**Background**
Roof-cleaning firms run crawlers and gantries along sheet-metal roofs, but still clear moss and wet dirt from gutters and channels by hand. We want to sell them, from our catalogue, a wet brushing head with two wheel brushes that bolts to such a carrier. The carrier moves it along the channel, both brushes in line.

**Goals**
- Reach the floor of channels 70 mm wide and 90 mm deep.
- Give each brush 5 N m while the carrier presses it down with 100 N, at a bristle-tip speed of 3 to 4.5 m/s.
- Wet both brushes, using at most 5 litres a minute in all at 3 bar.
- Let the user empty the dirt filter from above, and change a brush from the front without opening the drive.

**Constraints**
- Carrier: two upright posts with M8 bolts, 634 mm apart across and 112 mm apart in height. It can hold 80 N of pull along the channel.
- Size: at most 225 mm ahead of the bolting face and 650 mm above the brushed surface. Connections may reach 150 mm back between the posts.
- Mass: at most 30 kg.
- Supply: 400 V three-phase with earth, from a motor circuit for 0.37 kW in all. The carrier holds the isolator, breaker, contactor and emergency stop. Water comes at up to 3 bar through a G1/2 hose connection.
- Environment: rain, spray and slopes of up to 15 degrees in any direction. Electrical parts to IP55. No restart by itself after overheating (EN 60204-1).
- Volume: 150 a year.
- Our shop turns, mills, welds and works sheet. Suppliers nearby cast, mould, extrude, print, cut gears, heat-treat and coat, and standard parts come from catalogues.

# The design

**What the channel asks for**

The steelwork has to pass over channel sides 90 mm high, so the brush radius must exceed the depth of the drive housing below its axis by more than 90 mm. A small worm gearbox is 80 mm high, which makes the housing 100 mm high, 50 mm of it below the axes. A 250 mm brush would leave 125 − 50 = 75 mm and fail. A 315 mm brush leaves 107 mm. Its bristles are about 56 mm wide at the tips. The axes stand 346 mm apart, so the bristles clear each other by 31 mm.

At 5 N m each brush drags with 5 / 0.1575 = 32 N. With the 100 N push, each spindle takes 105 N. At 224 rpm the tips run at 3.7 m/s and the two brushes need 10 × 23.5 = 235 W.

**One upright motor for both brushes**

Two motors would have to share the 0.37 kW circuit, so neither could give its brush more than about 6.6 N m. One shared motor gives about 13 N m at the brushes. A brush in thick moss can then take 7.5 N m, the most that its belt allows, while the other keeps its 5. That makes 12.5 N m, hardly under the 12.6 of the torque limiter asked for below. The limiter's scatter has to stay under 12.6 too, so it may slip sooner and leave that brush less than 7.5; this has still to be tested with the limiter in place.

A 0.37 kW motor of frame 71 is 177 mm long over its flange. Lying fore and aft at brush height, behind a 56 mm brush, it would need 233 mm of the 225 allowed, before any gearbox. I stand it upright on the deck. The height becomes 586 mm, and a worm gearbox below turns the drive to the brush axes in one step.

**Worm and belts**

One worm between two wheels would drive both sides symmetrically, but it means special gears for 150 heads a year. A bought size 030 worm box, 5:1, does the job. Its output lies 30 mm right of the middle, so the left belt is 630 mm long and the right one 520.

Chains would need oil and rust in this wet. I use HTD 5M toothed belts, 12 mm wide, from a 36-tooth pulley to 44 teeth on each spindle. Equal pulleys would give 274 rpm and 4.52 m/s, just over the limit; 36 to 44 brings it down to 224 rpm.

| Point | Needs | Has |
|---|---|---|
| Belt | 5 / 0.035 = 143 N | 216 N |
| Gearbox output | 10 × 36/44 / 0.97 = 8.4 N m | 18 N m |
| Motor | 8.4 / 5 / 0.86 = 1.95 N m | 2.58 N m |

The efficiencies, 0.97 for the belts and 0.86 for the worm, are estimates. A roller on the back of each slack run takes up the belt. Its bolt slides in a slot, so endless belts can be fitted from behind.

**Both brushes turn the same way**

Opposed brushes would cancel their drag, but they would form a nip between them, and one would need a left-hand nut. Seen from the front both turn anticlockwise, so the drag tightens ordinary M20 nuts. The carrier takes 2 × 32 = 64 N.

**Spindles in the spray**

Each stainless spindle runs in two sealed stainless 6004 bearings, 45 mm apart, in a turned aluminium cartridge. Brush load and belt pull together put about 300 N on the worse bearing, belt preload aside; a 6004 carries thousands. Bending at the 17 mm O-ring groove is 105 × 40 / 482 mm³ = 9 N/mm². A lip seal runs on a hardened stainless sleeve, whose body also flings water off.

**A housing that drains**

An open frame would leave the belts in the dirt, and a sealed box still collects condensation. I choose a closed, drained housing, welded from laser-cut and bent S235 and powder-coated with the frame. An 8 mm hole drains each corner of its flat floor. On a 15 degree side slope 12 × sin 15° = 3 mm of water stays, and the lowest turning part is 10 mm above the floor. An aluminium cover closes the rear on foam.

The front plate carries all three bores, cut in one operation, so welding does not set the belt centres. An O-ring seals each pilot to the plate.

The deck is one 4 mm sheet with a front lip and two rear legs. Tubular arms join the legs to the housing, and a 45 × 70 mm column with gussets joins it to the deck. The drive shaft runs down the column between two jaw couplings, which absorb the frame's errors. The lowest hub slides 2.5 mm either way, so frame height puts no thrust on a bearing.

Slotted ears meet the posts. The brushes' 200 N acts 158.5 mm ahead of the bolting face, so each bolt of a pair sees at most 200 × 158.5 / 112 / 2 = 142 N.

**Water**

The hose feeds an acetal block with a basket strainer under a screw cap in the deck. Two 8 mm tubes lead to the nozzles, whose tips stand 4 mm clear of the bristles. A 1.6 mm orifice at 3 bar passes 2.0 mm² × 24.5 m/s × 0.62 = 30 ml/s, or 1.8 litres a minute, as a flat fan across the brush.

**Cable and earth**

The carrier's lead plugs into a junction box on the rear wall, away from the nozzles. One rubber cable runs from there through wall and deck glands and round the back of the motor. The winding's thermal contact goes out through the plug into the holding circuit of the carrier's contactor, so only the start button restarts the brushes. Both earth lugs sit on a welded stainless stud, each under its own nut.

**Assembly and service**

1. Weld and coat the frame.
2. Fit the idlers, then the gearbox and the cartridges, from behind. Lay on the belts, the left one first.
3. Drop in the drive shaft and lower the motor with its base.
4. Slide up and lock the lower hub, then close the cover.
5. Fit cable, water parts and junction box, and the brushes last.

For a new brush, the nut's set screw is loosened and a hook spanner holds the spindle at the sleeve while the nut is undone. The housing stays shut.

**Check against the brief**

- Channel depth 90 mm: met, 107 mm before the bristles bend; the 17 mm to spare has to cover bend and wear, to be measured under load. Width 70 mm: met with free bristles, 56 mm; their spread under load is to be tested.
- 5 N m a brush: met by calculation, at 76% of the motor's rating. Tip speed: met, 3.7 m/s of the 3 to 4.5.
- 100 N push: met. The head's own 270 N supplies it and the carrier holds the rest.
- Water: met by calculation, 3.7 of 5 litres a minute. The fan's cover is to be tested.
- Filter from above: met. Eight flutes, 1.5 mm deep, give the fingers an edge that a smooth knob would lack; grip with wet gloves is to be tested. Brush from the front: met.
- Bolt pattern: met, 634 by 112 mm, if the welding jig holds the 634 within the slots' 1 mm of play. Pull along the channel: met on the level at 5 N m a brush, with 64 N, but missed on a 15 degree slope along the channel, where the head's weight adds 270 × sin 15° = 70 N; a brush that jams can exceed the 80 N until the breaker trips. Before release the drive needs a torque limiter, which the model below lacks, to hold the two brushes together to 80 × 0.1575 = 12.6 N m and to open the contactor's holding circuit if it goes on slipping: the motor then gives only 12.6 × 36/44 / 0.97 / 5 / 0.86 = 2.5 N m, under its 2.58, so the breaker won't trip. Whether it still starts them in thick moss, and how hot it gets if it slips, has to be tested. Still to be worked out are its place in the drive, the switch that senses the slip, and a setting whose scatter stays between the 10 N m of work and these 12.6. The carrier must also hold the 80 + 70 = 150 N that can then remain on the slope, which is still to be settled with the buyer.
- Depth: met, 200 of 225 mm, to the spindle ends. Height: met, 586 of 650 mm, which leaves 63 mm for the motor's missing canopy. Connections: the plug ends 55 mm behind the bolting face; whether the carrier's connector and the bends of lead and hose fit within the 150 has still to be checked.
- Mass: 27.5 of 30 kg estimated, without torque limiters and canopy; not shown until the head is weighed with them.
- 0.37 kW: met, 1.95 / 2.58 × 0.37 = 0.28 kW at the shaft. IP55: chosen for motor, glands and plug; the assembled junction box is to be tested. The motor's fan grille faces the rain and needs a canopy, which isn't in the model yet. The belt housing is only drained and shut against spray.
- No self-restart: met if the carrier is wired as described.
- Slopes: met except for the pull along the channel, with up to 4 mm of standing water when the head leans toward a corner.
- 150 a year: our shop and the suppliers cover the made parts, except that the sleeve's seal land needs a grinder, still to be found; shop hours are to be worked out.

Weak spots still open: if one brush jams and takes the limiter's whole 12.6 N m, its belt pull rises toward 12.6 / 0.035 = 360 N, over its 216 N, and the belt can jump teeth. So each spindle also needs its own limiter, under 7.5 N m, or a belt that bears the 360 N. Without any limiter the motor's 5.9 N m would make that 5.9 × 5 × 0.86 / 0.0287 = 884 N and take the gearbox past its 18 N m. At work it loses about 39 W inside a closed housing, so its temperature needs a test.

design.py (build123d, millimetres) builds the pieces and their assembly, and ends with product, the parts list, where each made piece names the folder of its shop programs. Its other words: bodies: what moves as one, the first standing still; joins: how the copies of a body hold; joints: a tree, each at 0 in the pose drawn; couples: gears, screws, belts and cables; cables: drawn only; order: each copy with the way it comes from, and how far; show: about six seconds of the product at work; stands: false if it is held, hung or bolted down; mounted: what a wall, door or bench holds; yearly: how many are made in a year; spec: the ratings, loads, sizes and flows of such a product; drives: what moves each axis; unit: two parts of one bought reducer or screw; tolerances: datums, sizes and fits that matter, by piece. Part 1 of 3:

FILE: design.py
"""Twin-wheel rooftop brush head: one upright motor, a worm reducer and two toothed belts turn two tufted wheels under two nozzles.

Heights count from the brush axes, x from the middle, y from the motor's axis toward the rear.
"""

import math
import random

from build123d import *


SIDES = (-1, 1)  # left, right

# Axes
BRUSH_D = 315
AXIS_Z = BRUSH_D / 2  # the bristles touch the roof
BRUSH_X = 173
DECK_Z = 210

# Standard sizes
PITCH = {4: 0.7, 5: 0.8, 6: 1, 8: 1.25}
CLEAR = {4: 4.5, 5: 5.5, 6: 6.6, 8: 9}
CAP_HEAD = {6: (10, 5), 8: (13, 6)}  # ISO 4762: head, key
BUTTON_HEAD = {5: (9.5, 2.75, 3), 6: (10.5, 3.3, 4)}  # ISO 7380: head, height, key
KEYWAY = {3: (1.8, 1.4), 5: (3, 2.3), 6: (3.5, 2.8)}  # DIN 6885: depth in the shaft, in the hub
G14, G14_PITCH, G14_DRILL, G14_STUD, G14_DEPTH = 13.16, 1.337, 11.8, 7, 9  # ISO 228 G1/4
G12, G12_PITCH, G12_DRILL = 20.955, 1.814, 19  # ISO 228 G1/2
FINE = 1.5  # pitch of the M20 threads
SPINDLE_BEARING, MOTOR_BEARING, IDLER_BEARING = (20, 42, 12), (15, 35, 11), (10, 26, 8)  # 6004, 6202, 6000: bore, outside, width
WASHER, M5_WASHER, TOOTHED_WASHER = (6.4, 12, 1.6), (5.3, 10, 1), (5.3, 10, 0.6)  # ISO 7089 M6 and M5, DIN 6798 A M5: bore, outside, thickness
M5_NUT = (8, 4.7)  # ISO 4032: across flats, height
SPINDLE_SEAL, SEAL_NOSE, SEAL_RAMP = (28, 40, 7), 25.3, 20  # DIN 3760 AS: shaft, bore, width; its shaft's lead-in: diameter, degrees
LEAD_IN = 0.5
SLIP = 0.03  # a sliding hub's clearance, off the shaft
GRIP = 0.01  # a bearing's journal is this much over, m5
DRILL_TIP = 0.3  # a 118 degree point, per diameter

# Deck: lip, top and cut-away rear wall in one sheet
PLATE, SHEET = 4, 2.5  # each bends at a radius of its own thickness
DECK_L, DECK_W, LIP_H, WALL_H = 600, 130, 30, 238
BAND_H, LEG_W, WINDOW_R, LEG_R, LIP_R = 59, 26, 22, 6, 4
WINDOW_X = DECK_L / 2 - LEG_W
UNDER_DECK = DECK_Z - PLATE
WALL_Y = DECK_W / 2 - PLATE  # inner face of the rear wall
DECK_HOLES, DECK_HOLE_D = [(-126, -18), (182, -26)], 5
GLAND_AT, CAP_AT, M20_HOLE, CAP_HOLE = (-198, 3), (-246, -3), 20.5, 25
BOND_X, BOND_Z = 235, 194  # the screw in the lip takes the carrier's bonding strap
BOND_BOSS = (12, 5, 1)  # a stainless weld nut behind the lip is the strap's seat: diameter, height, weld bevel
INLET_Z, INLET_HOLE, MANIFOLD_SCREW, MANIFOLD_HOLE = 178, 31, (20, -11), 6.5
CLIP_X, CLIP_Z = 30, 160.5

# Arms, ears, column
ARM_W, ARM_H, ARM_WALL, ARM_R = 20, 100, 2, 4
ARM_LOW = DECK_Z - WALL_H
ARM_TOP = ARM_LOW + ARM_H
DRAIN_D = 6
EAR_T, EAR_W, EAR_H, EAR_R, EAR_OUT, EAR_Z = 5, 47, 166, 8, 32, 71
EAR_SLOT, EAR_PITCH, EAR_EDGE = (13, 9), 112, 15  # for M8
COLUMN_W, COLUMN_D, COLUMN_WALL, COLUMN_R, COLUMN_Y = 45, 70, 3, 6, -12
COLUMN_HOLE, COLUMN_HOLE_Y, COLUMN_HOLE_Z = 7, -33, 122  # it vents the tube for welding, and takes a white plug after coating
COLUMN_PLUG = (9, 1)  # its head: diameter, height
COLLAR_D, COLLAR_L, COLLAR_DROP, COLLAR_TUBE = 38, 20, 6, (40, 2.5)  # it keeps what runs down the column off the coupling and the reducer's seal
WEEP_AT, WEEP_D = (-13, -35), 5  # the column's foot drains past the reducer to the beam's floor
GUSSET_FOOT, GUSSET_W, GUSSET_KNEE, GUSSET_R, GUSSET_Y = 12, 52, 64, 150, -4

# Lower beam: a drained guard round the reducer and the belts
BEAM_FRONT, BEAM_DEPTH, BEAM_H = -48, 100, 100
BEAM_IN = BEAM_FRONT + PLATE
BEAM_REAR = BEAM_IN + BEAM_DEPTH
BOX_X, BOX_TOP = 62, 97  # raised centre box
KEEL_X, KEEL_RISE = 205, 20  # the floor rises to the arms from here, degrees
KEEL_END = -BEAM_H / 2 + (WINDOW_X - KEEL_X) * math.tan(math.radians(KEEL_RISE))
FLOOR_DRAIN, DRAIN_INSET = 8, (16, 12)  # one in each corner of the flat floor, so that it empties on a slope either way
FLOOR_DRAINS = [(side * (KEEL_X - DRAIN_INSET[0]), y) for side in SIDES for y in (DRAIN_INSET[1], BEAM_DEPTH - DRAIN_INSET[1])]
SHAFT_HOLE, RIM, LUG_R, CORNER_R, BACK_T = COLLAR_D + 0.2, 8, 7, 3, 5
PILOT_RING, PILOT_GROOVE = (52, 1.5), (2, 1.2)  # an O-ring seals each of the three pilots to the front plate: bore, cord; width, depth
COVER_SCREWS = [(side * x, z) for side in SIDES for x, z in ((75, 42), (75, -42), (235, -30.5), (264, 40), (54, 89))]
COVER_T, COVER_GAP = 3, 1
GASKET_T, COVER_SPACER = 3, (5.3, 8, 2)  # the foam is squeezed by a third onto the spacers

# Nozzle brackets and tab
BRACKET_Y, BRACKET_LOW, BRACKET_R = -22, 159, 3
LUG_LOW, LUG_HALF, LUG_SLOPE = 151, 12, 7
LEFT_BRACKET, LEFT_LEG, LEFT_KNEE = (-300, -199), 27, 20  # the leg stands on the arm
RIGHT_BRACKET, RIGHT_LEG, RIGHT_LEG_LOW = (136, 276), 26, 143
TAB_X, TAB_Y, TAB_LOW, TAB_SLOPE, GROMMET_HOLE = -152, (-32, 16), 150, 4, 12
NOZZLE_X, NOZZLE_Z, NOZZLE_DIP = 224, 167, 8  # the tips stand 4 clear of the spinning bristles
JET_D, JET_SLOT, JET_FAN = 1.6, 2, 110  # the tip's underside throws a flat fan across all three rows: orifice, slot, degrees
JET_AT, JET_DROP = 34, 3.5  # along and under the nozzle's axis
BLOCK_IN, BLOCK_OUT, BLOCK_H, BLOCK_L, BLOCK_PORT, BLOCK_R = 17, 11, 22, 27, 16, (2, 8)
BLOCK_FRONT = BRACKET_Y - PLATE - BLOCK_L
PORT_Y = BLOCK_FRONT + BLOCK_PORT

# Motor base
BASE_SIZE, BASE_BOLTS = (130, 126), (110, 105)  # spread along the deck so that the screws and their key pass the motor
BASE_T, BASE_R, BASE_H, NECK_D, NECK_STEP = 15, 3, 42, 120, (114, 2)
BOSS_D, BOSS_H, BOSS_SEAT, BOSS_BORE, BOSS_WEB = 19, 33, 28, 14, 4.5  # bosses are webbed to the neck
PILOT_D, PILOT_H, PILOT_HOLE = 37.5, 3, 38  # the hole lies inside the column's walls
BASE_BORE, BASE_LEAD, BASE_FLOOR, BASE_POCKET = 33, 1, 6, 66  # the bore steers the drive shaft's hub toward the motor's
BASE_RING, BASE_GROOVE = (48, 2), (3, 1.5)  # the O-ring keeps rain out of the column: bore, cord; width, depth
B14_SPIGOT, B14_SPIGOT_H, B14_BOLTS, B14_SHAFT_L, SHAFT_D = 70, 2.5, 85, 30, 14  # IEC 71 B14 face
B14_SEAT, B14_GRIP, B14_BORE = 4, 22, 11
WELD_NUT = (14, 8, 1.5)  # diameter, height, weld bevel
MOTOR_Z = DECK_Z + BASE_H

# Motor, from its flange up
RING_D, RING_H = 127, 13
FIN_D, FIN_ROOT_D, FINS, FIN_TIP, FIN_ROOT, FIN_TOP = 138, 118, 28, 2.6, 5, 118
COWL_D, COWL_LOW, COWL_CREASE, COWL_TOP, COWL_FLAT, COWL_WALL = 140, 113, 156, 177, 96, 1
COWL_SCREW_Z, COWL_SCREW_HEAD, COWL_BOSS = 120, (8.5, 2.2), (13, 10.5, 2.5)  # each screw sits on a boss: foot, top, height
GRILLE, COWL_DISH = (9, 16, 23), (62, 1.5)  # the grille lies in a dish: diameter, depth
TERMINAL_TURN, TERMINAL_Z, TERMINAL_W, TERMINAL_OUT, TERMINAL_WALL = -12, 56, 70, 85, 3
TERMINAL_T, TERMINAL_NECK = 11, (50, 64)
LID_W, LID_T, LID_R, LID_SCREWS = 72, 5, 6, 56
EYE_TURN, EYE_R, EYE_Z, EYE_D = -124, 71, 19, 10
BREATHER_TURN, BREATHER_Z, BREATHER_HEAD, BREATHER_BOSS = -154, 74, (6, 4), 9  # a brass plug on a boss between two fins
ENTRY_AT, ENTRY_TURN, ENTRY_BOSS = (14, -13), 25, (28, 14)  # the gland in the terminal box's rear wall: height, depth; degrees; its boss
STUDS, STUD_PITCH, BOARD_Y, LEAD_WINDOW = (3, 2), 14, -8, (4, 24)  # in the terminal box
BOX_EARTH, BOX_EARTH_H, THERMAL_AT, THERMAL_BLOCK = (-16, 11), 8, (-15, 22.5), (8, 11, 16)
STATOR_D, STATOR_BORE, STATOR_Z, STATOR_SLOTS, AIR_GAP = 106, 62, (31, 75), 24, 0.4
WINDING_D, WINDING_HEAD, SHIELD_T, FAN_Z, FAN_D, FAN_BLADES = (66, 88), 14, 5, (134, 156), 116, 9

# Worm reducer, size 030, 5 to 1: its worm stands on the motor's axis
REDUCER_RATIO, WHEEL_X, WORM_D, WORM_L, WORM_JOURNAL, WHEEL_D, WHEEL_W = 5, 30, 18, 28, 12, 41, 14
REDUCER_X, REDUCER_H, REDUCER_W, REDUCER_R, REDUCER_WALL = (-27, 70), 80, 56, 5, 5
REDUCER_FACE, REDUCER_FACE_D, REDUCER_SPIGOT, REDUCER_BOLTS, REDUCER_TAP = 29, 75, 55, 65, 11
HOLLOW_D, HOLLOW_END, HOLLOW_SEAL = 25, 31.5, 47
INPUT_D, INPUT_Z, INPUT_KEY, INPUT_BOSS = 9, (51, 71), (3, 14), 46
FLANGE_D, FLANGE_RECESS, FLANGE_POCKET = 78, 3.5, (22, 7)
OUTPUT_HEAD, OUTPUT_KEY_L, OUTPUT_KEY_Y = (18, 3), 50, 27

# Couplings and drive shaft
HUB_D, HUB_L, JAW_GAP, JAW_L, JAW_IN, JAW_ANGLE, JAW_LEAD, DRIVE_D = 30, 18.5, 13, 11.5, 19, 44, 1, 16
SPIDER_W, SPIDER_BORE, SPIDER_PIP = 10, 10, 2  # only its soft pips touch the hubs, so that no thrust reaches the bearings
HUB_TRAVEL = 2.5  # the lowest hub slides this far either way, to suit the welded frame's height; it is set from the rear once the motor is on
INPUT_HUB_Z = INPUT_Z[0] + LEAD_IN + HUB_TRAVEL
DRIVE_LOW = INPUT_HUB_Z + HUB_L + JAW_GAP
DRIVE_L = MOTOR_Z - B14_SHAFT_L - JAW_GAP - DRIVE_LOW
KEY_L, KEY_END = 12, 9  # 5 mm keys: length, middle from the shaft's end

# Toothed belts, HTD 5M: they run dry and don't rust. Each pulls 143 N at work, and bears 216
BELT_PITCH, BELT_W, BELT_BACK, BELT_LAND = 5, 12, 1.17, 0.57  # back and land: outside and inside the pitch line
TOOTH_D, TOOTH_H, TOOTH_PLAY = 3, 2.06, 0.1
BELT_TEETH = {-1: 126, 1: 104}
DRIVE_TEETH, BRUSH_TEETH, PULLEY_FACE, PULLEY_FLANGE = 36, 44, 13.5, (75, 1)  # the brush pulleys' flanges guide the belts: diameter, thickness
PULLEY_Y, PULLEY_W, PULLEY_HUB, PULLEY_BORE, PULLEY_KEY_L, PULLEY_SINK = 37.5, 18, 35, 17, 16, 24  # the hubs; the end washers lie sunk in the rims
PULLEY_MIDDLE, PULLEY_END = PULLEY_Y + PULLEY_W / 2, PULLEY_Y + PULLEY_W
BELT_SPREAD, DRIVE_FACE = 14.5, 28
BELT_Y = {side: PULLEY_MIDDLE + side * BELT_SPREAD / 2 for side in SIDES}
SHAFT_END = PULLEY_END - LEAD_IN  # the end washer clamps the pulley, not the shaft
PULLEY_KEY_Y = (PULLEY_Y + SHAFT_END) / 2
END_WASHER, END_TAP = (5.3, 22, 3), 14
RATIO = REDUCER_RATIO * BRUSH_TEETH / DRIVE_TEETH

# Idlers, on sealed ball bearings: each stud is the nut of a carriage bolt, which stays in its slot while a belt is changed
IDLER_X, IDLER_D, IDLER_W, IDLER_LIP = 103, 36, 14, 22
ROLLER_GRIP = 0.025  # the aluminium roller stays tight on its bearing when warm; the bearing has C3 play for it
ROLLER_LIMITS = [-0.01, 0.011]  # under and over the seat as drawn: ISO 286 P7 on the bearing's outside
STUD_HEAD, IDLER_SPACER, IDLER_BOLT_L = (12, 4), (6.4, 14, 5), 20
IDLER_BRACKET_W, IDLER_BRACKET_T, IDLER_TRAVEL = 32, 5, (-2, 23)

# Spindles and cartridges
SPINDLE_END, SPINDLE_COLLAR, THREAD_L = -130, 25, 30
FRONT_BEARING_Y, BEARING_SPAN = -40, 45
REAR_BEARING_Y = FRONT_BEARING_Y + BEARING_SPAN
CLIP_Y = REAR_BEARING_Y + SPINDLE_BEARING[2]
BORE_CLIP, BORE_GROOVE = (44.5, 1.75, 4.1), 1.85  # DIN 472 42: groove, thickness, width
SHAFT_CLIP, SHAFT_GROOVE = (19, 1.2, 2.6), 1.3  # DIN 471 20
CARTRIDGE_D, CARTRIDGE_HOLE, CARTRIDGE_FLANGE, CARTRIDGE_T, CARTRIDGE_BOLTS, CARTRIDGE_LIP = 50, 50.3, 78, 12, 65, 33
CARTRIDGE_NOSE, CARTRIDGE_END, CARTRIDGE_FLOOR = -52, 23, -41
SEAL_RIM = 1.5  # the rim that the seal is pressed against; grease is packed between its lips and behind it
FLINGER_D, FLINGER_Y = 48, -53
SLEEVE_RING, RING_Y, RING_GROOVE, SLEEVE_LEAD = (17, 2), -51, 2.65, 0.8  # the O-ring under the sleeve is squeezed by a quarter
SLEEVE_SCREW_Y, SLEEVE_SCREW_L, SLEEVE_SEAT = -58, 16, (6, 10)  # the set screw stands in a keyseat, so that the sleeve turns with the spindle
SLEEVE_HOLE = (5, 5)  # a hook spanner holds the spindle here while the brush nut is undone

# Brushes
HUB_FACE = -115
DISC_D, DISC_T, RECESS_D, RECESS, LEDGE = 130, 9, 90, 5, (85, 1)
NUT_D, NUT_T, NUT_FLANGE_D, NUT_FLANGE_T, NUT_HOLE = 37, 9, 42, 3, (4, 3)
SPIGOT_D, NUT_SPIGOT, SLEEVE_SPIGOT = 26, 8, 3.5  # they centre the discs, and give the nut 20 of thread
CORE_D, CORE_W, CORE_RELIEF = 120, 35, (58, 86, 12)
CORE_HUB, CORE_SINK = 50, (27, 5)  # the nut clamps metal only; both faces are sunk for its spigot, so the brush goes on either way
CORE_KEY_L, CORE_KEY_Y = 25, -84
CORE_Y = HUB_FACE + DISC_T + CORE_W / 2
NUT_Y = HUB_FACE + RECESS
SLEEVE_Y = CORE_Y + CORE_W / 2 + DISC_T - RECESS
TUFTS, ROW_PITCH, ROW_SPLAY, TUFT_D, TUFT_DEPTH = 30, 10.5, 5, 8, 11  # the brush comes filled; each tuft's fold and staple are drawn as a solid root
FILAMENTS, FILAMENT_D, TUFT_FAN, TUFT_RAG = 37, 1, (18, 31), 6  # a tuft's 60 filaments are drawn as 37

# Water
TUBE_D, TUBE_BORE, TUBE_R, TUBE_DIP, WATERWAY = 8, 5, 25, 95, 6
MANIFOLD_X, MANIFOLD_H, MANIFOLD_NOSE, MANIFOLD_STEP = (-29, 26), 46, 16, 5
MANIFOLD_L = WALL_Y - CAP_AT[1]
SUMP_REACH, SUMP_H, SUMP_R = 13, 56, 3  # the block is deeper round the basket
CHAMBER_D, SEAT_DEPTH, WELL_D, WELL_DEPTH = 18.5, 28, 17, 53  # water enters above the basket's seat and leaves below it, well over the floor
BASKET_D, BASKET_L, BASKET_WALL, BASKET_RIM = 15, 24, 0.3, (18.2, 1.5)  # the dirt gathers inside, in 4 ml, and is lifted out with it
BAIL_W, BAIL_H, BAIL_KNEE, BAIL_WIRE = 9, 40, 11, 1.2  # the bail stands over the deck once the cap is off
OUTLET_DEPTH, OUTLET_X, INLET_BORE, INLET_RISE = 33, -19, 7, 5.5
INLET_SEAL = (21.54, 24.07, 28.58, 2.49, 0.37)  # bonded seal G1/2: lip, ring's bore, outside, thickness, the lip's rise
CAP_D, CAP_H, CAP_R, CAP_THREAD, CAP_STUD, CAP_POCKET = 24, 20, 5, 20, 14, 12
CAP_DOME = (22, 6.5)  # the rounded top stands on a shoulder: diameter, height
CAP_FLUTES = (8, 3, 1.5)  # for wet gloves, milled from above: count, radius, depth
CAP_RING, CAP_RELIEF, CAP_GLAND = (17, 2), (17.6, 3), (20.8, 4)  # the O-ring lies in the thread's relief, and the port's mouth squeezes it by a fifth
PUSH_IN_L, PUSH_IN_DEPTH, TUBE_IN = 21, 18.5, 12
UNION_L, UNION_HEX, ELBOW_REACH, ELBOW_LEG, ELBOW_NUT = 23, 17, 14, 12, 15
OUTLET_Z = UNDER_DECK - OUTLET_DEPTH
CLIP_LOOP, CLIP_REACH, CLIP_BAND = 6.3, 12.5, (12, 0.8)

# Cable
GLAND_D, GLAND_H, GLAND_NECK, BOOT, SLEEVE_D, CABLE_D = 29, 12, (21, 4), (15.5, 14), 13, 10.5
BOOT_RIBS = (1, 5.5, 10)
PLUG_IN, PLUG_PINS, RING_T, CORE_RING, CORE_WIRE, SIGNAL_WIRE, EARTH_WIRE = 16, 10, 0.8, 3, 2.8, 2, 3.4

# Junction box: a hood on the dry side of the rear wall, over the cable's gland and the earth stud, with the plug in its top
HOOD_AT, HOOD_ROOM, HOOD_DEPTH, HOOD_R, HOOD_WALL = (-156, 177), (80, 36), 38, 8, 6
HOOD_FOOT, HOOD_FOOT_T, HOOD_FOOT_R, HOOD_SCREWS = 118, 7, 4, (106, 30)
HOOD_REBATE = (4, 2)  # the foam is squeezed by a third when the foot seats: width, depth
HOOD_GLAND, HOOD_PLUG, HOOD_STUD = (-24, 4), (22, 0), (-2, -11)  # right of and under the hood's middle
EARTH_STUD_L, EARTH_FLANGE = 20, (11, 3)  # the lugs lie on the stud's stainless flange, clear of the coat

UP, DOWN = (Align.CENTER, Align.CENTER, Align.MIN), (Align.CENTER, Align.CENTER, Align.MAX)


def polar(r, degrees):
    return r * math.cos(math.radians(degrees)), r * math.sin(math.radians(degrees))


def grid(w, h):
    return [(i * w / 2, j * h / 2) for i in SIDES for j in SIDES]


def bolt_circle(d, count=4, start=45):
    return [polar(d / 2, start + k * 360 / count) for k in range(count)]


def outline(points, plane=Plane.XY):
    """A polygon through (u, v) or (u, v, corner radius)."""
    with BuildSketch() as sketch:
        with BuildLine():
            Polyline(*[p[:2] for p in points], close=True)
        make_face()
        for u, v, r in (p for p in points if len(p) == 3):
            fillet(sketch.vertices().sort_by_distance((u, v, 0))[0], r)
    return plane * sketch.sketch


def mirrored(half):
    """Both halves of an outline, from its right half."""
    return half + [(-p[0], *p[1:]) for p in reversed(half)]


def steps(start, *rounds, bore=False, lead_in=LEAD_IN):
    """The (r, z) line of a stepped shaft or bore from (diameter, end) pairs, with a lead-in on each free edge."""
    way, line = -1 if bore else 1, []
    for k, (d, end) in enumerate(rounds):
        low = k == 0 or way * (d - rounds[k - 1][0]) > 2 * lead_in
        high = k == len(rounds) - 1 or way * (d - rounds[k + 1][0]) > 2 * lead_in
        line += [(d / 2 - way * lead_in, start), (d / 2, start + lead_in)] if low else [(d / 2, start)]
        line += [(d / 2, end - lead_in), (d / 2 - way * lead_in, end)] if high else [(d / 2, end)]
        start = end
    return line


def half_section(outside, inside=None):
    """The sketch that a round piece is revolved from; both lines rise along z."""
    inside = inside or [(0, outside[0][1]), (0, outside[-1][1])]
    return outline(list(dict.fromkeys(outside + inside[::-1])), Plane.XZ)


def drilled(*bores):
    """A blind hole down from z = 0, from (diameter, depth) pairs, ending in the drill's point."""
    line, z = [(0, 0)], 0
    for d, depth in bores:
        line, z = line + [(d / 2, z), (d / 2, -depth)], -depth
    with BuildPart() as hole:
        revolve(outline(line + [(0, z - DRILL_TIP * d)], Plane.XZ), Axis.Z)
    return hole.part


def tap_drill(m, depth):
    return round(m - PITCH[m], 1), depth + 3 * PITCH[m]


def tapped(m, depth):
    return drilled((m, depth), tap_drill(m, depth))


def bored(*bores):
    """A flat-bottomed stepped bore down from z = 0, with a lead-in at each step."""
    line, z = [(0, 0)], 0
    for d, depth in bores:
        line, z = line + [(d / 2 + LEAD_IN, z), (d / 2, z - LEAD_IN), (d / 2, -depth)], -depth
    with BuildPart() as bore:
        revolve(outline(line + [(0, z)], Plane.XZ), Axis.Z)
    return bore.part


def facing(origin, way):
    """A place whose z axis points that way."""
    return Location(Plane(origin=origin, z_dir=way))


def keyseat(d, width, length, z):
    """A closed keyway's floor on a shaft's +x side."""
    with BuildSketch(Plane.YZ.offset(d / 2 - KEYWAY[width][0])) as sketch:
        with Locations((0, z)):
            SlotOverall(length, width, rotation=90)
    return sketch.sketch


def keyed_bore(d, width):
    with BuildSketch() as sketch:
        Circle(d / 2)
        Rectangle(d / 2 + KEYWAY[width][1], width, align=(Align.MIN, Align.CENTER))
    return sketch.sketch


def face_groove(ring, size, z):
    """The section of an O-ring's groove in a face that looks down from that height."""
    with BuildSketch(Plane.XZ) as sketch:
        with Locations((sum(ring) / 2, z)):
            Rectangle(*size, align=(Align.CENTER, Align.MIN))
    return sketch.sketch


def hexagon(across_flats, z=0):
    with BuildSketch(Plane.XY.offset(z)) as sketch:
        RegularPolygon(across_flats / 2, 6, major_radius=False)
    return sketch.sketch


# ---- Welded frame

DECK_BOLTS = grid(*BASE_BOLTS)
WALL_SCREWS = [(CAP_AT[0] + side * MANIFOLD_SCREW[0], INLET_Z + side * MANIFOLD_SCREW[1]) for side in SIDES]
WALL_GLAND_AT = (HOOD_AT[0] + HOOD_GLAND[0], HOOD_AT[1] - HOOD_GLAND[1])
WALL_HOLES = [([WALL_GLAND_AT], M20_HOLE), ([(CAP_AT[0], INLET_Z)], INLET_HOLE), (WALL_SCREWS, MANIFOLD_HOLE), ([(CLIP_X, CLIP_Z)], CLEAR[5])]
WALL_TAPS = [(HOOD_AT[0] + x, HOOD_AT[1] + z) for x, z in grid(*HOOD_SCREWS)]  # M5


def make_deck():
    y, r = DECK_W / 2, PLATE
    with BuildPart() as deck:
        section = [(-y, -LIP_H), (-y, 0, r + PLATE), (y, 0, r + PLATE), (y, -WALL_H), (WALL_Y, -WALL_H),
                   (WALL_Y, -PLATE, r), (-WALL_Y, -PLATE, r), (-WALL_Y, -LIP_H)]
        extrude(outline(section, Plane.YZ), DECK_L / 2, both=True)
        extrude(outline(mirrored([(WINDOW_X, -WALL_H), (WINDOW_X, -BAND_H, WINDOW_R)]), Plane.XZ), DECK_W, both=True, mode=Mode.SUBTRACT)
        fillet(deck.edges().filter_by(Axis.Y).group_by(Axis.Z)[0], LEG_R)
        fillet(deck.edges().filter_by(Axis.Y).filter_by_position(Axis.Z, -LIP_H - 1, -LIP_H + 1), LIP_R)
        with BuildSketch():
            for places, d in (([(0, 0)], PILOT_HOLE), (DECK_BOLTS, CLEAR[8]), (DECK_HOLES, DECK_HOLE_D),
                              ([GLAND_AT], M20_HOLE), ([CAP_AT], CAP_HOLE)):
                with Locations(places):
                    Circle(d / 2)
        extrude(amount=-2 * PLATE, mode=Mode.SUBTRACT)
        with BuildSketch(Plane.XZ):
            for places, d in [*WALL_HOLES, (WALL_TAPS, 5)]:
                with Locations([(x, z - DECK_Z) for x, z in places]):
                    Circle(d / 2)
        extrude(amount=-y, mode=Mode.SUBTRACT)
        with BuildSketch(Plane.XZ):
            with Locations((BOND_X, BOND_Z - DECK_Z)):
                Circle(CLEAR[5] / 2)
        extrude(amount=y, mode=Mode.SUBTRACT)
    return deck.part


def beam_section(inset=0, corner=CORNER_R):
    """The beam seen from the front, between the arms."""
    low, slope = -BEAM_H / 2, math.radians(KEEL_RISE)
    end = KEEL_END + inset * (1 / math.cos(slope) - math.tan(slope))
    return mirrored([(KEEL_X - inset * math.tan(slope / 2), low + inset), (WINDOW_X - inset, end, corner), (WINDOW_X - inset, -low - inset, corner),
                     (BOX_X - inset, -low - inset, corner), (BOX_X - inset, BOX_TOP - inset, 2 * SHEET)])


def make_beam_front():
    arm, knee = WINDOW_X + ARM_W, KEEL_X + (ARM_LOW + BEAM_H / 2) / math.tan(math.radians(KEEL_RISE))
    half = [(KEEL_X, -BEAM_H / 2), (knee, ARM_LOW), (arm, ARM_LOW, ARM_R), (arm, ARM_TOP, ARM_R), (WINDOW_X, ARM_TOP, ARM_R),
            (WINDOW_X, BEAM_H / 2, SHEET), (BOX_X, BEAM_H / 2, SHEET), (BOX_X, BOX_TOP, 2 * SHEET)]
    with BuildPart() as plate:
        extrude(outline(mirrored(half)), PLATE, dir=(0, 0, 1))
        for x, bolts in ((-BRUSH_X, CARTRIDGE_BOLTS), (WHEEL_X, REDUCER_BOLTS), (BRUSH_X, CARTRIDGE_BOLTS)):
            with Locations((x, 0)):
                Hole(CARTRIDGE_HOLE / 2)
                with Locations(bolt_circle(bolts)):
                    Hole(CLEAR[6] / 2)
    return plate.part


def make_beam_top():
    top, r = BEAM_H / 2, SHEET
    outside = mirrored([(BOX_X, BOX_TOP, r + SHEET), (BOX_X, top, r), (WINDOW_X, top), (WINDOW_X, top - SHEET),
                        (BOX_X - SHEET, top - SHEET, r + SHEET), (BOX_X - SHEET, BOX_TOP - SHEET, r)])
    with BuildPart() as hat:
        extrude(outline(outside, Plane.XZ), BEAM_DEPTH, dir=(0, 1, 0))
        with Locations((0, -BEAM_IN, BOX_TOP)):
            Hole(SHAFT_HOLE / 2)
            with Locations(WEEP_AT):
                Hole(WEEP_D / 2)
    return hat.part


COLLAR_BORE = COLLAR_TUBE[0] - 2 * COLLAR_TUBE[1]


def make_shaft_collar():
    """Its shoulder lies under the beam's top."""
    with BuildPart() as collar:
        Cylinder(COLLAR_TUBE[0] / 2, COLLAR_DROP - SHEET, align=UP)
        Cylinder(COLLAR_D / 2, COLLAR_L, align=UP)
        Hole(COLLAR_BORE / 2)
    return collar.part


def make_beam_bottom():
    low, r, (across, up) = -BEAM_H / 2, SHEET, polar(SHEET, KEEL_RISE + 90)
    half = [(KEEL_X, low, r + SHEET), (WINDOW_X, KEEL_END), (WINDOW_X + across, KEEL_END + up),
            (KEEL_X - SHEET * math.tan(math.radians(KEEL_RISE / 2)), low + SHEET, r)]
    with BuildPart() as floor:
        extrude(outline(mirrored(half), Plane.XZ), BEAM_DEPTH, dir=(0, 1, 0))
        with Locations([(x, y, low) for x, y in FLOOR_DRAINS]):
            Hole(FLOOR_DRAIN / 2)
    return floor.part


def beam_rim(inset):
    """The rim that the cover closes on, with a lug at each screw."""
    with BuildSketch() as opening:
        add(outline(beam_section(RIM)))
        with Locations(COVER_SCREWS):
            Circle(LUG_R, mode=Mode.SUBTRACT)
    with BuildSketch() as rim:
        add(outline(beam_section(inset)))
        add(opening.sketch, mode=Mode.SUBTRACT)
    return rim.sketch


def make_beam_back():
    with BuildPart() as back:
        extrude(beam_rim(0), BACK_T, dir=(0, 0, 1))
        with Locations(COVER_SCREWS):
            Hole(5 / 2)  # M5
    return back.part


def make_beam_gasket():
    with BuildPart() as gasket:
        extrude(beam_rim(COVER_GAP), GASKET_T, dir=(0, 0, 1))
        with Locations(COVER_SCREWS):
            Hole(COVER_SPACER[1] / 2)
    return gasket.part


def make_beam_cover():
    with BuildPart() as cover:
        extrude(outline(beam_section(COVER_GAP)), COVER_T, dir=(0, 0, 1))
        with Locations(COVER_SCREWS):
            Hole(CLEAR[5] / 2)
    return cover.part


ARM_L, COLUMN_L = WALL_Y - BEAM_IN, UNDER_DECK - BOX_TOP


def make_arm():
    with BuildPart() as arm:
        with BuildSketch():
            RectangleRounded(ARM_W, ARM_H, ARM_R)
            RectangleRounded(ARM_W - 2 * ARM_WALL, ARM_H - 2 * ARM_WALL, ARM_R - ARM_WALL, mode=Mode.SUBTRACT)
        extrude(amount=ARM_L)
        with Locations(facing((0, -ARM_H / 2, ARM_L / 2), (0, -1, 0))):
            Hole(DRAIN_D / 2, 2 * ARM_WALL)
    return arm.part


def make_column():
    with BuildPart() as column:
        with BuildSketch():
            RectangleRounded(COLUMN_W, COLUMN_D, COLUMN_R)
            RectangleRounded(COLUMN_W - 2 * COLUMN_WALL, COLUMN_D - 2 * COLUMN_WALL, COLUMN_R - COLUMN_WALL, mode=Mode.SUBTRACT)
        extrude(amount=COLUMN_L)
        with Locations(facing((COLUMN_W / 2, COLUMN_HOLE_Y - COLUMN_Y, COLUMN_HOLE_Z - BOX_TOP), (1, 0, 0))):
            Hole(COLUMN_HOLE / 2, 2 * COLUMN_WALL)
    return column.part


def make_column_plug():
    """z = 0 is the column's outer face; the barb closes behind its wall."""
    (head, height), r = COLUMN_PLUG, COLUMN_HOLE / 2
    line = [(r - 1, -COLUMN_WALL - 2.5), (r + 0.5, -COLUMN_WALL), (r, -COLUMN_WALL), (r, 0), (head / 2, 0), (head / 2, height, 0.6)]
    with BuildPart() as plug:
        revolve(half_section(line), Axis.Z)
        Cylinder(r - 1.5, COLUMN_WALL + 2.5, align=DOWN, mode=Mode.SUBTRACT)
    return plug.part


def make_gusset():
    with BuildPart() as gusset:
        with BuildSketch():
            with BuildLine():
                Polyline((GUSSET_W, GUSSET_KNEE), (GUSSET_W, COLUMN_L), (0, COLUMN_L), (0, 0), (GUSSET_FOOT, 0))
                RadiusArc((GUSSET_FOOT, 0), (GUSSET_W, GUSSET_KNEE), GUSSET_R)
            make_face()
        extrude(amount=PLATE / 2, both=True)
    return gusset.part


def make_ear():
    with BuildPart() as ear:
        extrude(outline([(-EAR_W, -EAR_H / 2), (0, -EAR_H / 2, EAR_R), (0, EAR_H / 2, EAR_R), (-EAR_W, EAR_H / 2)]), EAR_T / 2, both=True)
        with BuildSketch():
            with Locations([(-EAR_EDGE, side * EAR_PITCH / 2) for side in SIDES]):
                SlotOverall(*EAR_SLOT, rotation=90)
        extrude(amount=EAR_T, both=True, mode=Mode.SUBTRACT)
    return ear.part


def nozzle_lug(x):
    return [(x - LUG_HALF - LUG_SLOPE, BRACKET_LOW, BRACKET_R), (x - LUG_HALF, LUG_LOW, BRACKET_R),
            (x + LUG_HALF, LUG_LOW, BRACKET_R), (x + LUG_HALF + LUG_SLOPE, BRACKET_LOW, BRACKET_R)]


def make_left_bracket():
    start, end = LEFT_BRACKET
    points = [(start, UNDER_DECK), (start, ARM_TOP), (start + LEFT_LEG, ARM_TOP), (start + LEFT_LEG, BRACKET_LOW, LEFT_KNEE),
              *nozzle_lug(-NOZZLE_X), (end, BRACKET_LOW, BRACKET_R), (end, UNDER_DECK)]
    with BuildPart() as bracket:
        extrude(outline(points), PLATE, dir=(0, 0, 1))
    return bracket.part


def make_right_bracket():
    start, end = RIGHT_BRACKET
    points = [(start, UNDER_DECK), (start, RIGHT_LEG_LOW, BRACKET_R), (start + RIGHT_LEG, RIGHT_LEG_LOW, BRACKET_R),
              (start + RIGHT_LEG + BRACKET_LOW - RIGHT_LEG_LOW, BRACKET_LOW, BRACKET_R),
              *nozzle_lug(NOZZLE_X), (end, BRACKET_LOW, BRACKET_R), (end, UNDER_DECK)]
    with BuildPart() as bracket:
        extrude(outline(points), PLATE, dir=(0, 0, 1))
    return bracket.part


def make_tube_tab():
    start, end = TAB_Y
    with BuildPart() as tab:
        extrude(outline([(start, UNDER_DECK), (start, TAB_LOW, LEG_R), (end, TAB_LOW + TAB_SLOPE, LEG_R), (end, UNDER_DECK)]), PLATE, dir=(0, 0, 1))
        with Locations((CAP_AT[1], OUTLET_Z)):
            Hole(GROMMET_HOLE / 2)
    return tab.part


def make_idler_bracket():
    low, high = IDLER_TRAVEL
    with BuildPart() as bracket:
        with BuildSketch():
            Rectangle(IDLER_BRACKET_W, BEAM_H - 2 * SHEET)
            with Locations((0, (low + high) / 2)):
                RectangleRounded(CLEAR[6], high - low + CLEAR[6], 0.5, mode=Mode.SUBTRACT)  # takes the square neck of a DIN 603 M6
        extrude(amount=IDLER_BRACKET_T)
    return bracket.part


PORT_DRILL = 12
BLOCK_OUTLINE = [(-BLOCK_IN, BLOCK_H / 2, BLOCK_R[0]), (BLOCK_OUT, BLOCK_H / 2, BLOCK_R[1]),
                 (BLOCK_OUT, -BLOCK_H / 2, BLOCK_R[1]), (-BLOCK_IN, -BLOCK_H / 2, BLOCK_R[0])]


def make_nozzle_block():
    """The nozzle's port is in the face z = 0, the feed's port toward -x."""
    with BuildPart() as block:
        extrude(outline(BLOCK_OUTLINE), BLOCK_L, dir=(0, 0, -1))
        add(drilled((G14, G14_DEPTH), (G14_DRILL, BLOCK_PORT + WATERWAY / 2)), mode=Mode.SUBTRACT)
        with Locations(facing((-BLOCK_IN, 0, -BLOCK_PORT), (-1, 0, 0))):
            add(drilled((G14, G14_DEPTH), (G14_DRILL, BLOCK_IN)), mode=Mode.SUBTRACT)
    return block.part


def make_weld_nut(m, d, h, bevel):
    with BuildPart() as nut:
        Cylinder(d / 2, h, align=DOWN)
        chamfer(nut.edges().group_by(Axis.Z)[-1], bevel)
        Hole(m / 2)
    return nut.part


# ---- Motor and its base


def base_crown():
    """The neck with its four screw bosses."""
    reach, neck, boss = math.hypot(*BASE_BOLTS) / 2, NECK_D / 2 + BOSS_WEB, BOSS_D / 2 + BOSS_WEB
    along = (reach**2 + neck**2 - boss**2) / (2 * reach)
    across = math.sqrt(neck**2 - along**2)
    with BuildSketch() as web:
        Polygon((0, 0), (along, -across), (reach, 0), (along, across), align=None)
        with Locations((along, across), (along, -across)):
            Circle(BOSS_WEB, mode=Mode.SUBTRACT)
        with Locations((reach, 0)):
            Circle(BOSS_D / 2)
    with BuildSketch() as crown:
        Circle(NECK_D / 2)
        with Locations([Rot(0, 0, math.degrees(math.atan2(y, x))) for x, y in DECK_BOLTS]):
            add(web.sketch)
    return crown.sketch


def make_motor_base():
    with BuildPart() as base:
        with BuildSketch():
            RectangleRounded(*BASE_SIZE, BASE_R)
        extrude(amount=BASE_T)
        extrude(base_crown(), BOSS_H, dir=(0, 0, 1))
        Cylinder(NECK_D / 2, BASE_H - NECK_STEP[1], align=UP)
        Cylinder(NECK_STEP[0] / 2, BASE_H, align=UP)
        Cylinder(PILOT_D / 2, PILOT_H, align=DOWN)
        chamfer(base.edges().group_by(Axis.Z)[0], LEAD_IN)
        Hole(BASE_BORE / 2)
        chamfer(base.edges().group_by(Axis.Z)[0].sort_by(SortBy.RADIUS)[0], BASE_LEAD)
        revolve(face_groove(BASE_RING, BASE_GROOVE, 0), Axis.Z, mode=Mode.SUBTRACT)
        with Locations((0, 0, BASE_H)):
            add(bored((B14_SPIGOT, B14_SEAT)), mode=Mode.SUBTRACT)
            Cylinder(BASE_POCKET / 2, BASE_H - BASE_FLOOR, align=DOWN, mode=Mode.SUBTRACT)
        with Locations([(x, y, BOSS_H) for x, y in DECK_BOLTS]):
            CounterBoreHole(CLEAR[8] / 2, BOSS_BORE / 2, BOSS_H - BOSS_SEAT)
        with Locations([facing((x, y, 0), (0, 0, -1)) for x, y in bolt_circle(B14_BOLTS)]):
            CounterBoreHole(CLEAR[6] / 2, B14_BORE / 2, BASE_H - B14_GRIP)
    return base.part


TERMINAL = Rot(0, 0, TERMINAL_TURN) * Location(Plane.YZ.offset(TERMINAL_OUT)) * Pos(0, TERMINAL_Z)  # the lid's seat, z outward
ENTRY = TERMINAL * Pos(TERMINAL_NECK[0] / 2 - TERMINAL_WALL, *ENTRY_AT) * Rot(0, 90 + ENTRY_TURN, 0) * Pos(0, 0, ENTRY_BOSS[1])  # the gland's seat
COWL_SCREWS = [Rot(0, 0, 45 + 90 * k) * Pos(COWL_D / 2 + COWL_BOSS[2], 0, COWL_SCREW_Z) * Rot(0, 90, 0) for k in range(4)]
BREATHER = Rot(0, 0, BREATHER_TURN) * Pos(FIN_D / 2, 0, BREATHER_Z) * Rot(0, 90, 0)
TERMINAL_DEPTH = TERMINAL_OUT - FIN_ROOT_D / 2
BOX_FLOOR = TERMINAL * Pos(0, 0, -TERMINAL_DEPTH)
REAR_SHIELD_TOP = FIN_TOP + SHIELD_T
MOTOR_BEARING_Z = (2, FIN_TOP - 2)


def make_motor_housing():
    with BuildPart() as flute:  # the channel between two fins, round at its lower end
        for d, fin, low in ((FIN_ROOT_D, FIN_ROOT, RING_H + 10), (FIN_D + 2, FIN_TIP, RING_H + 3)):
            with BuildSketch(Plane.YZ.offset(d / 2)):
                with Locations((0, low + FIN_TOP / 2)):
                    SlotOverall(FIN_TOP, math.pi * d / FINS - fin, rotation=90)
        loft()
    with BuildPart() as housing:
        revolve(half_section([(RING_D / 2, RING_H), (FIN_D / 2, RING_H + 3), (FIN_D / 2, FIN_TOP)]), Axis.Z)
        with PolarLocations(0, FINS):
            add(flute.part, mode=Mode.SUBTRACT)
        with BuildSketch(Plane(TERMINAL)):
            RectangleRounded(TERMINAL_W, TERMINAL_W, LID_R)
        extrude(amount=-TERMINAL_T)
        with BuildSketch(Plane(TERMINAL)):
            RectangleRounded(*TERMINAL_NECK, LID_R)
        extrude(amount=-TERMINAL_OUT / 2)
        with Locations(ENTRY):
            Cylinder(ENTRY_BOSS[0] / 2, ENTRY_BOSS[1], align=DOWN)
            Cylinder(ENTRY_BOSS[0] / 2 + 1, 40, align=UP, mode=Mode.SUBTRACT)  # the fins are cut back for the gland
            Cylinder(20 / 2, 8, align=DOWN, mode=Mode.SUBTRACT)  # M20
            Cylinder(18 / 2, ENTRY_BOSS[1] + 6, align=DOWN, mode=Mode.SUBTRACT)
        with BuildSketch(Plane(TERMINAL)):
            RectangleRounded(*(w - 2 * TERMINAL_WALL for w in TERMINAL_NECK), LID_R - TERMINAL_WALL)
        extrude(amount=-TERMINAL_DEPTH, mode=Mode.SUBTRACT)
        with Locations(TERMINAL):
            with GridLocations(LID_SCREWS, LID_SCREWS, 2, 2):
                Hole(4 / 2, 8)  # M4
            with Locations(LEAD_WINDOW):
                Box(14, 8, TERMINAL_OUT / 2, align=DOWN, mode=Mode.SUBTRACT)  # window for the winding's leads
        with Locations(BOX_FLOOR * Pos(*BOX_EARTH)):
            Cylinder(4, BOX_EARTH_H, align=UP)  # earth terminal
            Cylinder(4 / 2, BOX_EARTH_H, align=UP, mode=Mode.SUBTRACT)  # M4
        with Locations(Rot(0, 0, EYE_TURN) * Pos(EYE_R, 0, EYE_Z) * Rot(0, 0, 45) * Rot(0, 90, 0)):
            Cylinder(EYE_D / 2, 8)  # outer earth boss
            Cylinder(EYE_D / 4, 5, align=UP, mode=Mode.SUBTRACT)
        with Locations(BREATHER):
            Cylinder(BREATHER_BOSS / 2, (FIN_D - STATOR_D) / 2, align=DOWN)
            Cylinder(4 / 2, 8, align=DOWN, mode=Mode.SUBTRACT)  # M4
        Hole(STATOR_D / 2)
        split(bisect_by=Plane.XY.offset(FIN_TOP), keep=Keep.BOTTOM)
    return housing.part


def make_motor_flange():
    bore, outside, width = MOTOR_BEARING
    seat = MOTOR_BEARING_Z[0]
    with BuildPart() as flange:
        revolve(half_section([(B14_SPIGOT / 2, -B14_SPIGOT_H), (B14_SPIGOT / 2, 0), (RING_D / 2 - 1, 0), (RING_D / 2, 1),
                              (RING_D / 2, RING_H), (STATOR_D / 2, RING_H), (STATOR_D / 2, RING_H + 2)],
                             [(bore / 2 + 4, -B14_SPIGOT_H), (bore / 2 + 4, seat), (outside / 2, seat),
                              (outside / 2, seat + width), (STATOR_D / 2 - 4, RING_H), (STATOR_D / 2 - 4, RING_H + 2)]), Axis.Z)
        with Locations(bolt_circle(B14_BOLTS)):
            Hole(6 / 2, 11)  # M6
    return flange.part


def make_motor_shield():
    bore, outside, width = MOTOR_BEARING
    seat = MOTOR_BEARING_Z[1]
    with BuildPart() as shield:
        revolve(half_section([(outside / 2 + 4, seat), (outside / 2 + 4, FIN_TOP), (FIN_ROOT_D / 2, FIN_TOP),
                              (FIN_ROOT_D / 2, REAR_SHIELD_TOP), (outside / 2 + 4, REAR_SHIELD_TOP), (outside / 2 + 3, seat + width + 3)],
                             [(outside / 2, seat), (outside / 2, seat + width), (bore / 2 + 4, seat + width), (bore / 2 + 4, seat + width + 3)]), Axis.Z)
        with BuildSketch(Plane.XY.offset(FIN_TOP)):  # lugs for the cowl
            with PolarLocations(FIN_ROOT_D / 2, 4, 45):
                Rectangle(COWL_D - FIN_ROOT_D, 10)
            Circle(COWL_D / 2 - COWL_WALL, mode=Mode.INTERSECT)
        extrude(amount=2 * SHIELD_T - 2)
        with Locations(COWL_SCREWS):
            Hole(4 / 2, 12)  # M4
    return shield.part


def cowl_section(inset):
    r, top, flat, (dish, sink) = COWL_D / 2 - inset, COWL_TOP - inset, COWL_FLAT / 2, COWL_DISH
    with BuildSketch(Plane.XZ) as section:
        with BuildLine():
            Polyline((flat, top - 1), (flat - 12, top), (dish / 2, top), (dish / 2 - 2 * sink, top - sink), (0, top - sink),
                     (0, COWL_LOW), (r, COWL_LOW), (r, COWL_CREASE))
            RadiusArc((r, COWL_CREASE), (flat, top - 1), -26)
        make_face()
    return section.sketch


def make_motor_cowl():
    foot, top, height = COWL_BOSS
    with BuildPart() as cowl:
        revolve(cowl_section(0), Axis.Z)
        with Locations(COWL_SCREWS):
            Cone(foot / 2, top / 2, height + COWL_WALL, align=DOWN)
        revolve(cowl_section(COWL_WALL), Axis.Z, mode=Mode.SUBTRACT)
        with BuildSketch(Plane.XY.offset(COWL_TOP)):  # air grille
            for r in reversed(GRILLE):
                Circle(r + 2.5)
                Circle(r - 2.5, mode=Mode.SUBTRACT)
            with PolarLocations(0, 4, 0, 180):
                Rectangle(COWL_FLAT, 3, mode=Mode.SUBTRACT)
        extrude(amount=-COWL_DISH[1] - 2 * COWL_WALL, mode=Mode.SUBTRACT)
        with Locations(COWL_SCREWS):
            Hole(CLEAR[4] / 2, height + 2 * COWL_WALL)
    return cowl.part


def make_terminal_lid():
    with BuildPart() as lid:
        with BuildSketch():
            RectangleRounded(LID_W, LID_W, LID_R)
        extrude(amount=LID_T)
        fillet(lid.edges().group_by(Axis.Z)[-1], 1.5)
        with Locations([(x, y, LID_T) for x, y in grid(LID_SCREWS, LID_SCREWS)]):
            CounterBoreHole(CLEAR[4] / 2, 4.5, 2)
    return lid.part


def make_terminal_board():
    with BuildPart() as board:
        Box(40, 26, 8, align=UP)
        with Locations((0, 0, 8)):
            with GridLocations(STUD_PITCH, STUD_PITCH, *STUDS):
                Cylinder(2, 11, align=UP)  # U1 V1 W1, W2 U2 V2
                Cylinder(3.8, 4, align=UP)
            with Locations((0, -STUD_PITCH / 2, 4)):
                Box(34, 7, 1, align=UP)  # star link
    return board.part


def make_thermal_terminal():
    """Two screw terminals for the winding's thermal contact; the wires enter from +x."""
    width, length, height = THERMAL_BLOCK
    with BuildPart() as block:
        Box(width, length, height, align=UP)
        with Locations([facing((width / 2, side * length / 4, height - 5), (1, 0, 0)) for side in SIDES]):
            Hole(3 / 2, width - 2)
        with Locations([(0, side * length / 4, height) for side in SIDES]):
            Hole(3.5 / 2, 1.5)
    return block.part

def make_cowl_screw():
    d, height = COWL_SCREW_HEAD
    with BuildPart() as screw:
        revolve(outline([(0, -10), (2, -10), (2, 0), (d / 2, 0), (d / 2, 0.7), (3.7, 0.7), (3.7, height, 1.3), (0, height)], Plane.XZ), Axis.Z)
        extrude(hexagon(2.5, height), -1.5, mode=Mode.SUBTRACT)
    return screw.part


def make_breather_plug():
    d, height = BREATHER_HEAD
    with BuildPart() as plug:
        revolve(half_section([(4 / 2, -6), (4 / 2, 0), (d / 2, 0), (d / 2, height, 2)]), Axis.Z)
    return plug.part


def make_motor_screw():
    with BuildPart() as screw:
        revolve(outline([(0, -7), (2, -7), (2, 0), (4, 0), (4, 3.1, 1.8), (0, 3.1)], Plane.XZ), Axis.Z)
        with BuildSketch(Plane.XY.offset(3.1)):
            Rectangle(4.2, 1)
            Rectangle(1, 4.2)
        extrude(amount=-1.8, mode=Mode.SUBTRACT)
    return screw.part


def stator_slots():
    with BuildSketch(Plane.XY.offset(STATOR_Z[0])) as slots:
        with PolarLocations(sum(WINDING_D) / 4, STATOR_SLOTS):
            Rectangle((WINDING_D[1] - WINDING_D[0]) / 2 - 2, 5)
    return slots.sketch


def make_motor_stator():
    with BuildPart() as stator:
        with BuildSketch(Plane.XY.offset(STATOR_Z[0])):
            Circle(STATOR_D / 2)
            Circle(STATOR_BORE / 2, mode=Mode.SUBTRACT)
        extrude(amount=STATOR_Z[1] - STATOR_Z[0])
        extrude(stator_slots(), STATOR_Z[1] - STATOR_Z[0], mode=Mode.SUBTRACT)
    return stator.part


def make_motor_winding():
    inner, outer = (d / 2 for d in WINDING_D)
    with BuildPart() as winding:
        extrude(stator_slots(), STATOR_Z[1] - STATOR_Z[0])
        for z, head in zip(STATOR_Z, (-WINDING_HEAD, WINDING_HEAD)):
            revolve(outline([(inner, z), (outer, z), (outer, z + head, 5), (inner, z + head, 5)], Plane.XZ), Axis.Z)
    return winding.part


def make_motor_rotor():
    journal, width, (low, high) = MOTOR_BEARING[0], MOTOR_BEARING[2], STATOR_Z
    with BuildPart() as rotor:
        revolve(half_section(steps(-B14_SHAFT_L, (SHAFT_D, 0), (journal, MOTOR_BEARING_Z[0] + width),
                                   (journal + 5, low - 8), (STATOR_BORE - 6, low), (STATOR_BORE - 2 * AIR_GAP, high),
                                   (STATOR_BORE - 6, high + 8), (journal + 5, MOTOR_BEARING_Z[1]), (journal, FAN_Z[1]))), Axis.Z)
        extrude(keyseat(SHAFT_D, 5, 20, -B14_SHAFT_L / 2), 5)  # its key
    return rotor.part


def make_motor_fan():
    low, high = FAN_Z
    with BuildPart() as fan:
        with Locations((0, 0, low)):
            Cylinder(FAN_D / 2 - 12, 2, align=UP)
            Cylinder(13, high - low, align=UP)
            with PolarLocations(FAN_D / 4, FAN_BLADES):
                Box(FAN_D / 2, 2, high - low - 2, align=UP)
        Hole(MOTOR_BEARING[0] / 2)
    return fan.part


# ---- Standard parts


def make_gland(bore):
    """M20 x 1.5, closed on its cable."""
    with BuildPart() as gland:
        revolve(half_section(steps(-7, (20, 0), (20.5, 9), (22, 17), (18, 20))), Axis.Z)
        extrude(hexagon(24), 5)
        extrude(hexagon(24, 9), 7)
        Hole(bore / 2)
    return gland.part


def make_washer(bore, outside, t):
    with BuildPart() as washer:
        Cylinder(outside / 2, t, align=UP)
        Hole(bore / 2)
    return washer.part


def make_toothed_washer():
    bore, outside, t = TOOTHED_WASHER
    with BuildPart() as washer:
        Cylinder(outside / 2, t, align=UP)
        with PolarLocations(outside / 2, 11):
            Box(2.4, 0.5, t, align=UP, mode=Mode.SUBTRACT)
        Hole(bore / 2)
    return washer.part


def make_cap_screw(m, length):
    head, key = CAP_HEAD[m]
    with BuildPart() as screw:
        revolve(half_section(steps(-length, (m, 0))[:2] + [(m / 2, 0), (head / 2, 0), (head / 2, 0.9 * m), (0.45 * head, m)]), Axis.Z)
        extrude(hexagon(key, m), -0.55 * m, mode=Mode.SUBTRACT)
    return screw.part


def make_button_screw(m, length):
    head, height, key = BUTTON_HEAD[m]
    with BuildPart() as screw:
        with BuildSketch(Plane.XZ):
            with BuildLine():
                Polyline((0.2 * head, height), (0, height), (0, -length), (m / 2 - LEAD_IN, -length),
                         (m / 2, LEAD_IN - length), (m / 2, 0), (head / 2, 0), (head / 2, 0.15 * height))
                RadiusArc((head / 2, 0.15 * height), (0.2 * head, height), -0.55 * head)
            make_face()
        revolve(axis=Axis.Z)
        extrude(hexagon(key, height), -0.6 * height, mode=Mode.SUBTRACT)
    return screw.part


def make_set_screw(m, length):
    with BuildPart() as screw:
        revolve(half_section(steps(-length, (m, 0))[:2] + [(m / 2, 0)]), Axis.Z)
        extrude(hexagon(m / 2), -m / 2, mode=Mode.SUBTRACT)
    return screw.part


def make_tipped_set_screw():
    """M4 x 8; its brass tip spares the thread that it presses on."""
    with BuildPart() as screw:
        revolve(half_section([(1.9 / 2, 0), (1.9 / 2, 0.9), *steps(0.9, (4, 8))[:2], (4 / 2, 8)]), Axis.Z)
        extrude(hexagon(2, 8), -2.5, mode=Mode.SUBTRACT)
    return screw.part


def make_o_ring(bore, cord):
    with BuildPart() as ring:
        Torus((bore + cord) / 2, cord / 2)
    return ring.part


def make_nut():
    with BuildPart() as nut:
        extrude(hexagon(M5_NUT[0]), M5_NUT[1])
        Hole(5 / 2)  # M5
    return nut.part


def make_stop_nut():
    with BuildPart() as nut:
        extrude(hexagon(M5_NUT[0]), M5_NUT[1])
        Cylinder(7.2 / 2, 6.2, align=UP)
        Hole(5 / 2)  # M5
    return nut.part


def make_carriage_bolt():
    """DIN 603 M6."""
    with BuildPart() as bolt:
        with BuildSketch(Plane.XZ):
            with BuildLine():
                Polyline((2, 3.5), (0, 3.5), (0, -IDLER_BOLT_L), *steps(-IDLER_BOLT_L, (6, 0))[:2], (6 / 2, -5), (5.35 / 2, -5), (5.35 / 2, 0), (16 / 2, 0))
                RadiusArc((16 / 2, 0), (2, 3.5), -11)
            make_face()
        revolve(axis=Axis.Z)
        Box(6, 6, 4, align=DOWN)
    return bolt.part


def make_key(width, length):
    with BuildPart() as key:
        with BuildSketch():
            SlotOverall(length, width)
        extrude(amount=width)
        chamfer(key.edges().group_by(Axis.Z)[-1], 0.3)
    return key.part


def make_inner_ring(bore, outside, width):
    shoulder = bore + 0.32 * (outside - bore)
    with BuildPart() as ring:
        revolve(half_section([(shoulder / 2, 0), (shoulder / 2, width)], steps(0, (bore, width), bore=True, lead_in=0.3)), Axis.Z)
    return ring.part


def make_outer_ring(bore, outside, width):
    """With its balls and seals."""
    inside = bore + 0.32 * (outside - bore) + 0.6
    with BuildPart() as ring:
        revolve(half_section(steps(0, (outside, width), lead_in=0.3), [(inside / 2, 0), (inside / 2, width)]), Axis.Z)
    return ring.part


SEAL_CASE = [(0.93, 0), (1, 0.1), (1, 0.9), (0.93, 1), (0.76, 1), (0.72, 0.95), (0.72, 0.28)]  # per radial room, per width
SEAL_LIP = [(0.3, 0.28), (0.25, 0.42), (0.3, 0.56), (0.4, 0.66), (0.36, 0.88), (0.23, 0.95), (0, 0.72), (0.2, 0.28),
            (0.2, 0.18), (0, 0.1), (0, 0.04), (0.22, 0)]  # sealing lip and dust lip, per width


def make_shaft_seal(shaft, bore, width):
    """The air side lies on z = 0."""
    r, room = shaft / 2, (bore - shaft) / 2
    with BuildPart() as seal:
        revolve(outline([(r + a * room, b * width) for a, b in SEAL_CASE] + [(r + a * width, b * width) for a, b in SEAL_LIP], Plane.XZ), Axis.Z)
    return seal.part


def make_shaft_circlip():
    groove, t, width = SHAFT_CLIP
    with BuildPart() as clip:
        with BuildSketch():
            with Locations((0, 0.2 * width)):
                Circle(groove / 2 + 0.8 * width)
            with Locations([polar(groove / 2 + 2.1, side * 18 - 90) for side in SIDES]):
                Circle(2)
                Circle(1, mode=Mode.SUBTRACT)
            Circle(groove / 2, mode=Mode.SUBTRACT)
            Rectangle(3.6, groove, align=(Align.CENTER, Align.MAX), mode=Mode.SUBTRACT)
        extrude(amount=t)
    return clip.part


def make_bore_circlip():
    groove, t, width = BORE_CLIP
    with BuildPart() as clip:
        with BuildSketch():
            Circle(groove / 2)
            with Locations((0, -0.2 * width)):
                Circle(groove / 2 - 0.8 * width, mode=Mode.SUBTRACT)
            with Locations([polar(groove / 2 - 3.4, side * 18 - 90) for side in SIDES]):
                Circle(2.5)
                Circle(1.25, mode=Mode.SUBTRACT)
            Rectangle(7.1, groove, align=(Align.CENTER, Align.MAX), mode=Mode.SUBTRACT)
        extrude(amount=t)
    return clip.part


# ---- Couplings and drive shaft


def sectors(inner, outer, angle, middles, z):
    with BuildSketch(Plane.XY.offset(z)) as sketch:
        for middle in middles:
            Polygon((0, 0), polar(outer, middle - angle / 2), polar(outer, middle + angle / 2), align=None)
        Circle(outer / 2, mode=Mode.INTERSECT)
        Circle(inner / 2, mode=Mode.SUBTRACT)
    return sketch.sketch


def make_coupling_hub(bore, key):
    with BuildPart() as hub:
        Cylinder(HUB_D / 2, HUB_L, align=UP)
        extrude(sectors(JAW_IN, HUB_D, JAW_ANGLE, (90, 270), HUB_L), JAW_L)
        chamfer(hub.edges().group_by(Axis.Z)[-1].filter_by(GeomType.LINE), JAW_LEAD)
        extrude(keyed_bore(bore, key), HUB_L, mode=Mode.SUBTRACT)
        with Locations(facing((HUB_D / 2, 0, HUB_L / 2), (1, 0, 0))):
            Hole(4 / 2, HUB_D / 2)  # M4
    return hub.part


def make_coupling_spider():
    low, legs = (JAW_GAP - SPIDER_W) / 2, range(45, 360, 90)
    with BuildPart() as spider:
        with Locations((0, 0, low)):
            Cylinder(JAW_IN / 2, SPIDER_W, align=UP)
        extrude(sectors(JAW_IN - 2, HUB_D, 90 - JAW_ANGLE, legs, low), SPIDER_W)
        with Locations([polar((JAW_IN + HUB_D) / 4, leg) for leg in legs]):
            Cylinder(SPIDER_PIP / 2, JAW_GAP, align=UP)
        Hole(SPIDER_BORE / 2)
    return spider.part


DRIVE_PROFILE = steps(0, (SHAFT_D - SLIP, HUB_L), (DRIVE_D, DRIVE_L - HUB_L), (SHAFT_D - SLIP, DRIVE_L))
DRIVE_KEYS = (KEY_END, DRIVE_L - KEY_END)


def make_drive_shaft():
    with BuildPart() as shaft:
        revolve(half_section(DRIVE_PROFILE), Axis.Z)
        for z in DRIVE_KEYS:
            extrude(keyseat(SHAFT_D, 5, KEY_L, z), 5, mode=Mode.SUBTRACT)
    return shaft.part


# ---- Worm reducer: a bought unit, sealed and filled for life; its teeth, bearings and seals are not drawn

REDUCER_PLAY = 0.1
REDUCER_SIDES = [facing((WHEEL_X, side * REDUCER_FACE, 0), (0, side, 0)) for side in SIDES]
REDUCER_TAPS = [face * Pos(x, y) for face in REDUCER_SIDES for x, y in bolt_circle(REDUCER_BOLTS)]
WORM_FOOT = REDUCER_WALL - REDUCER_H / 2
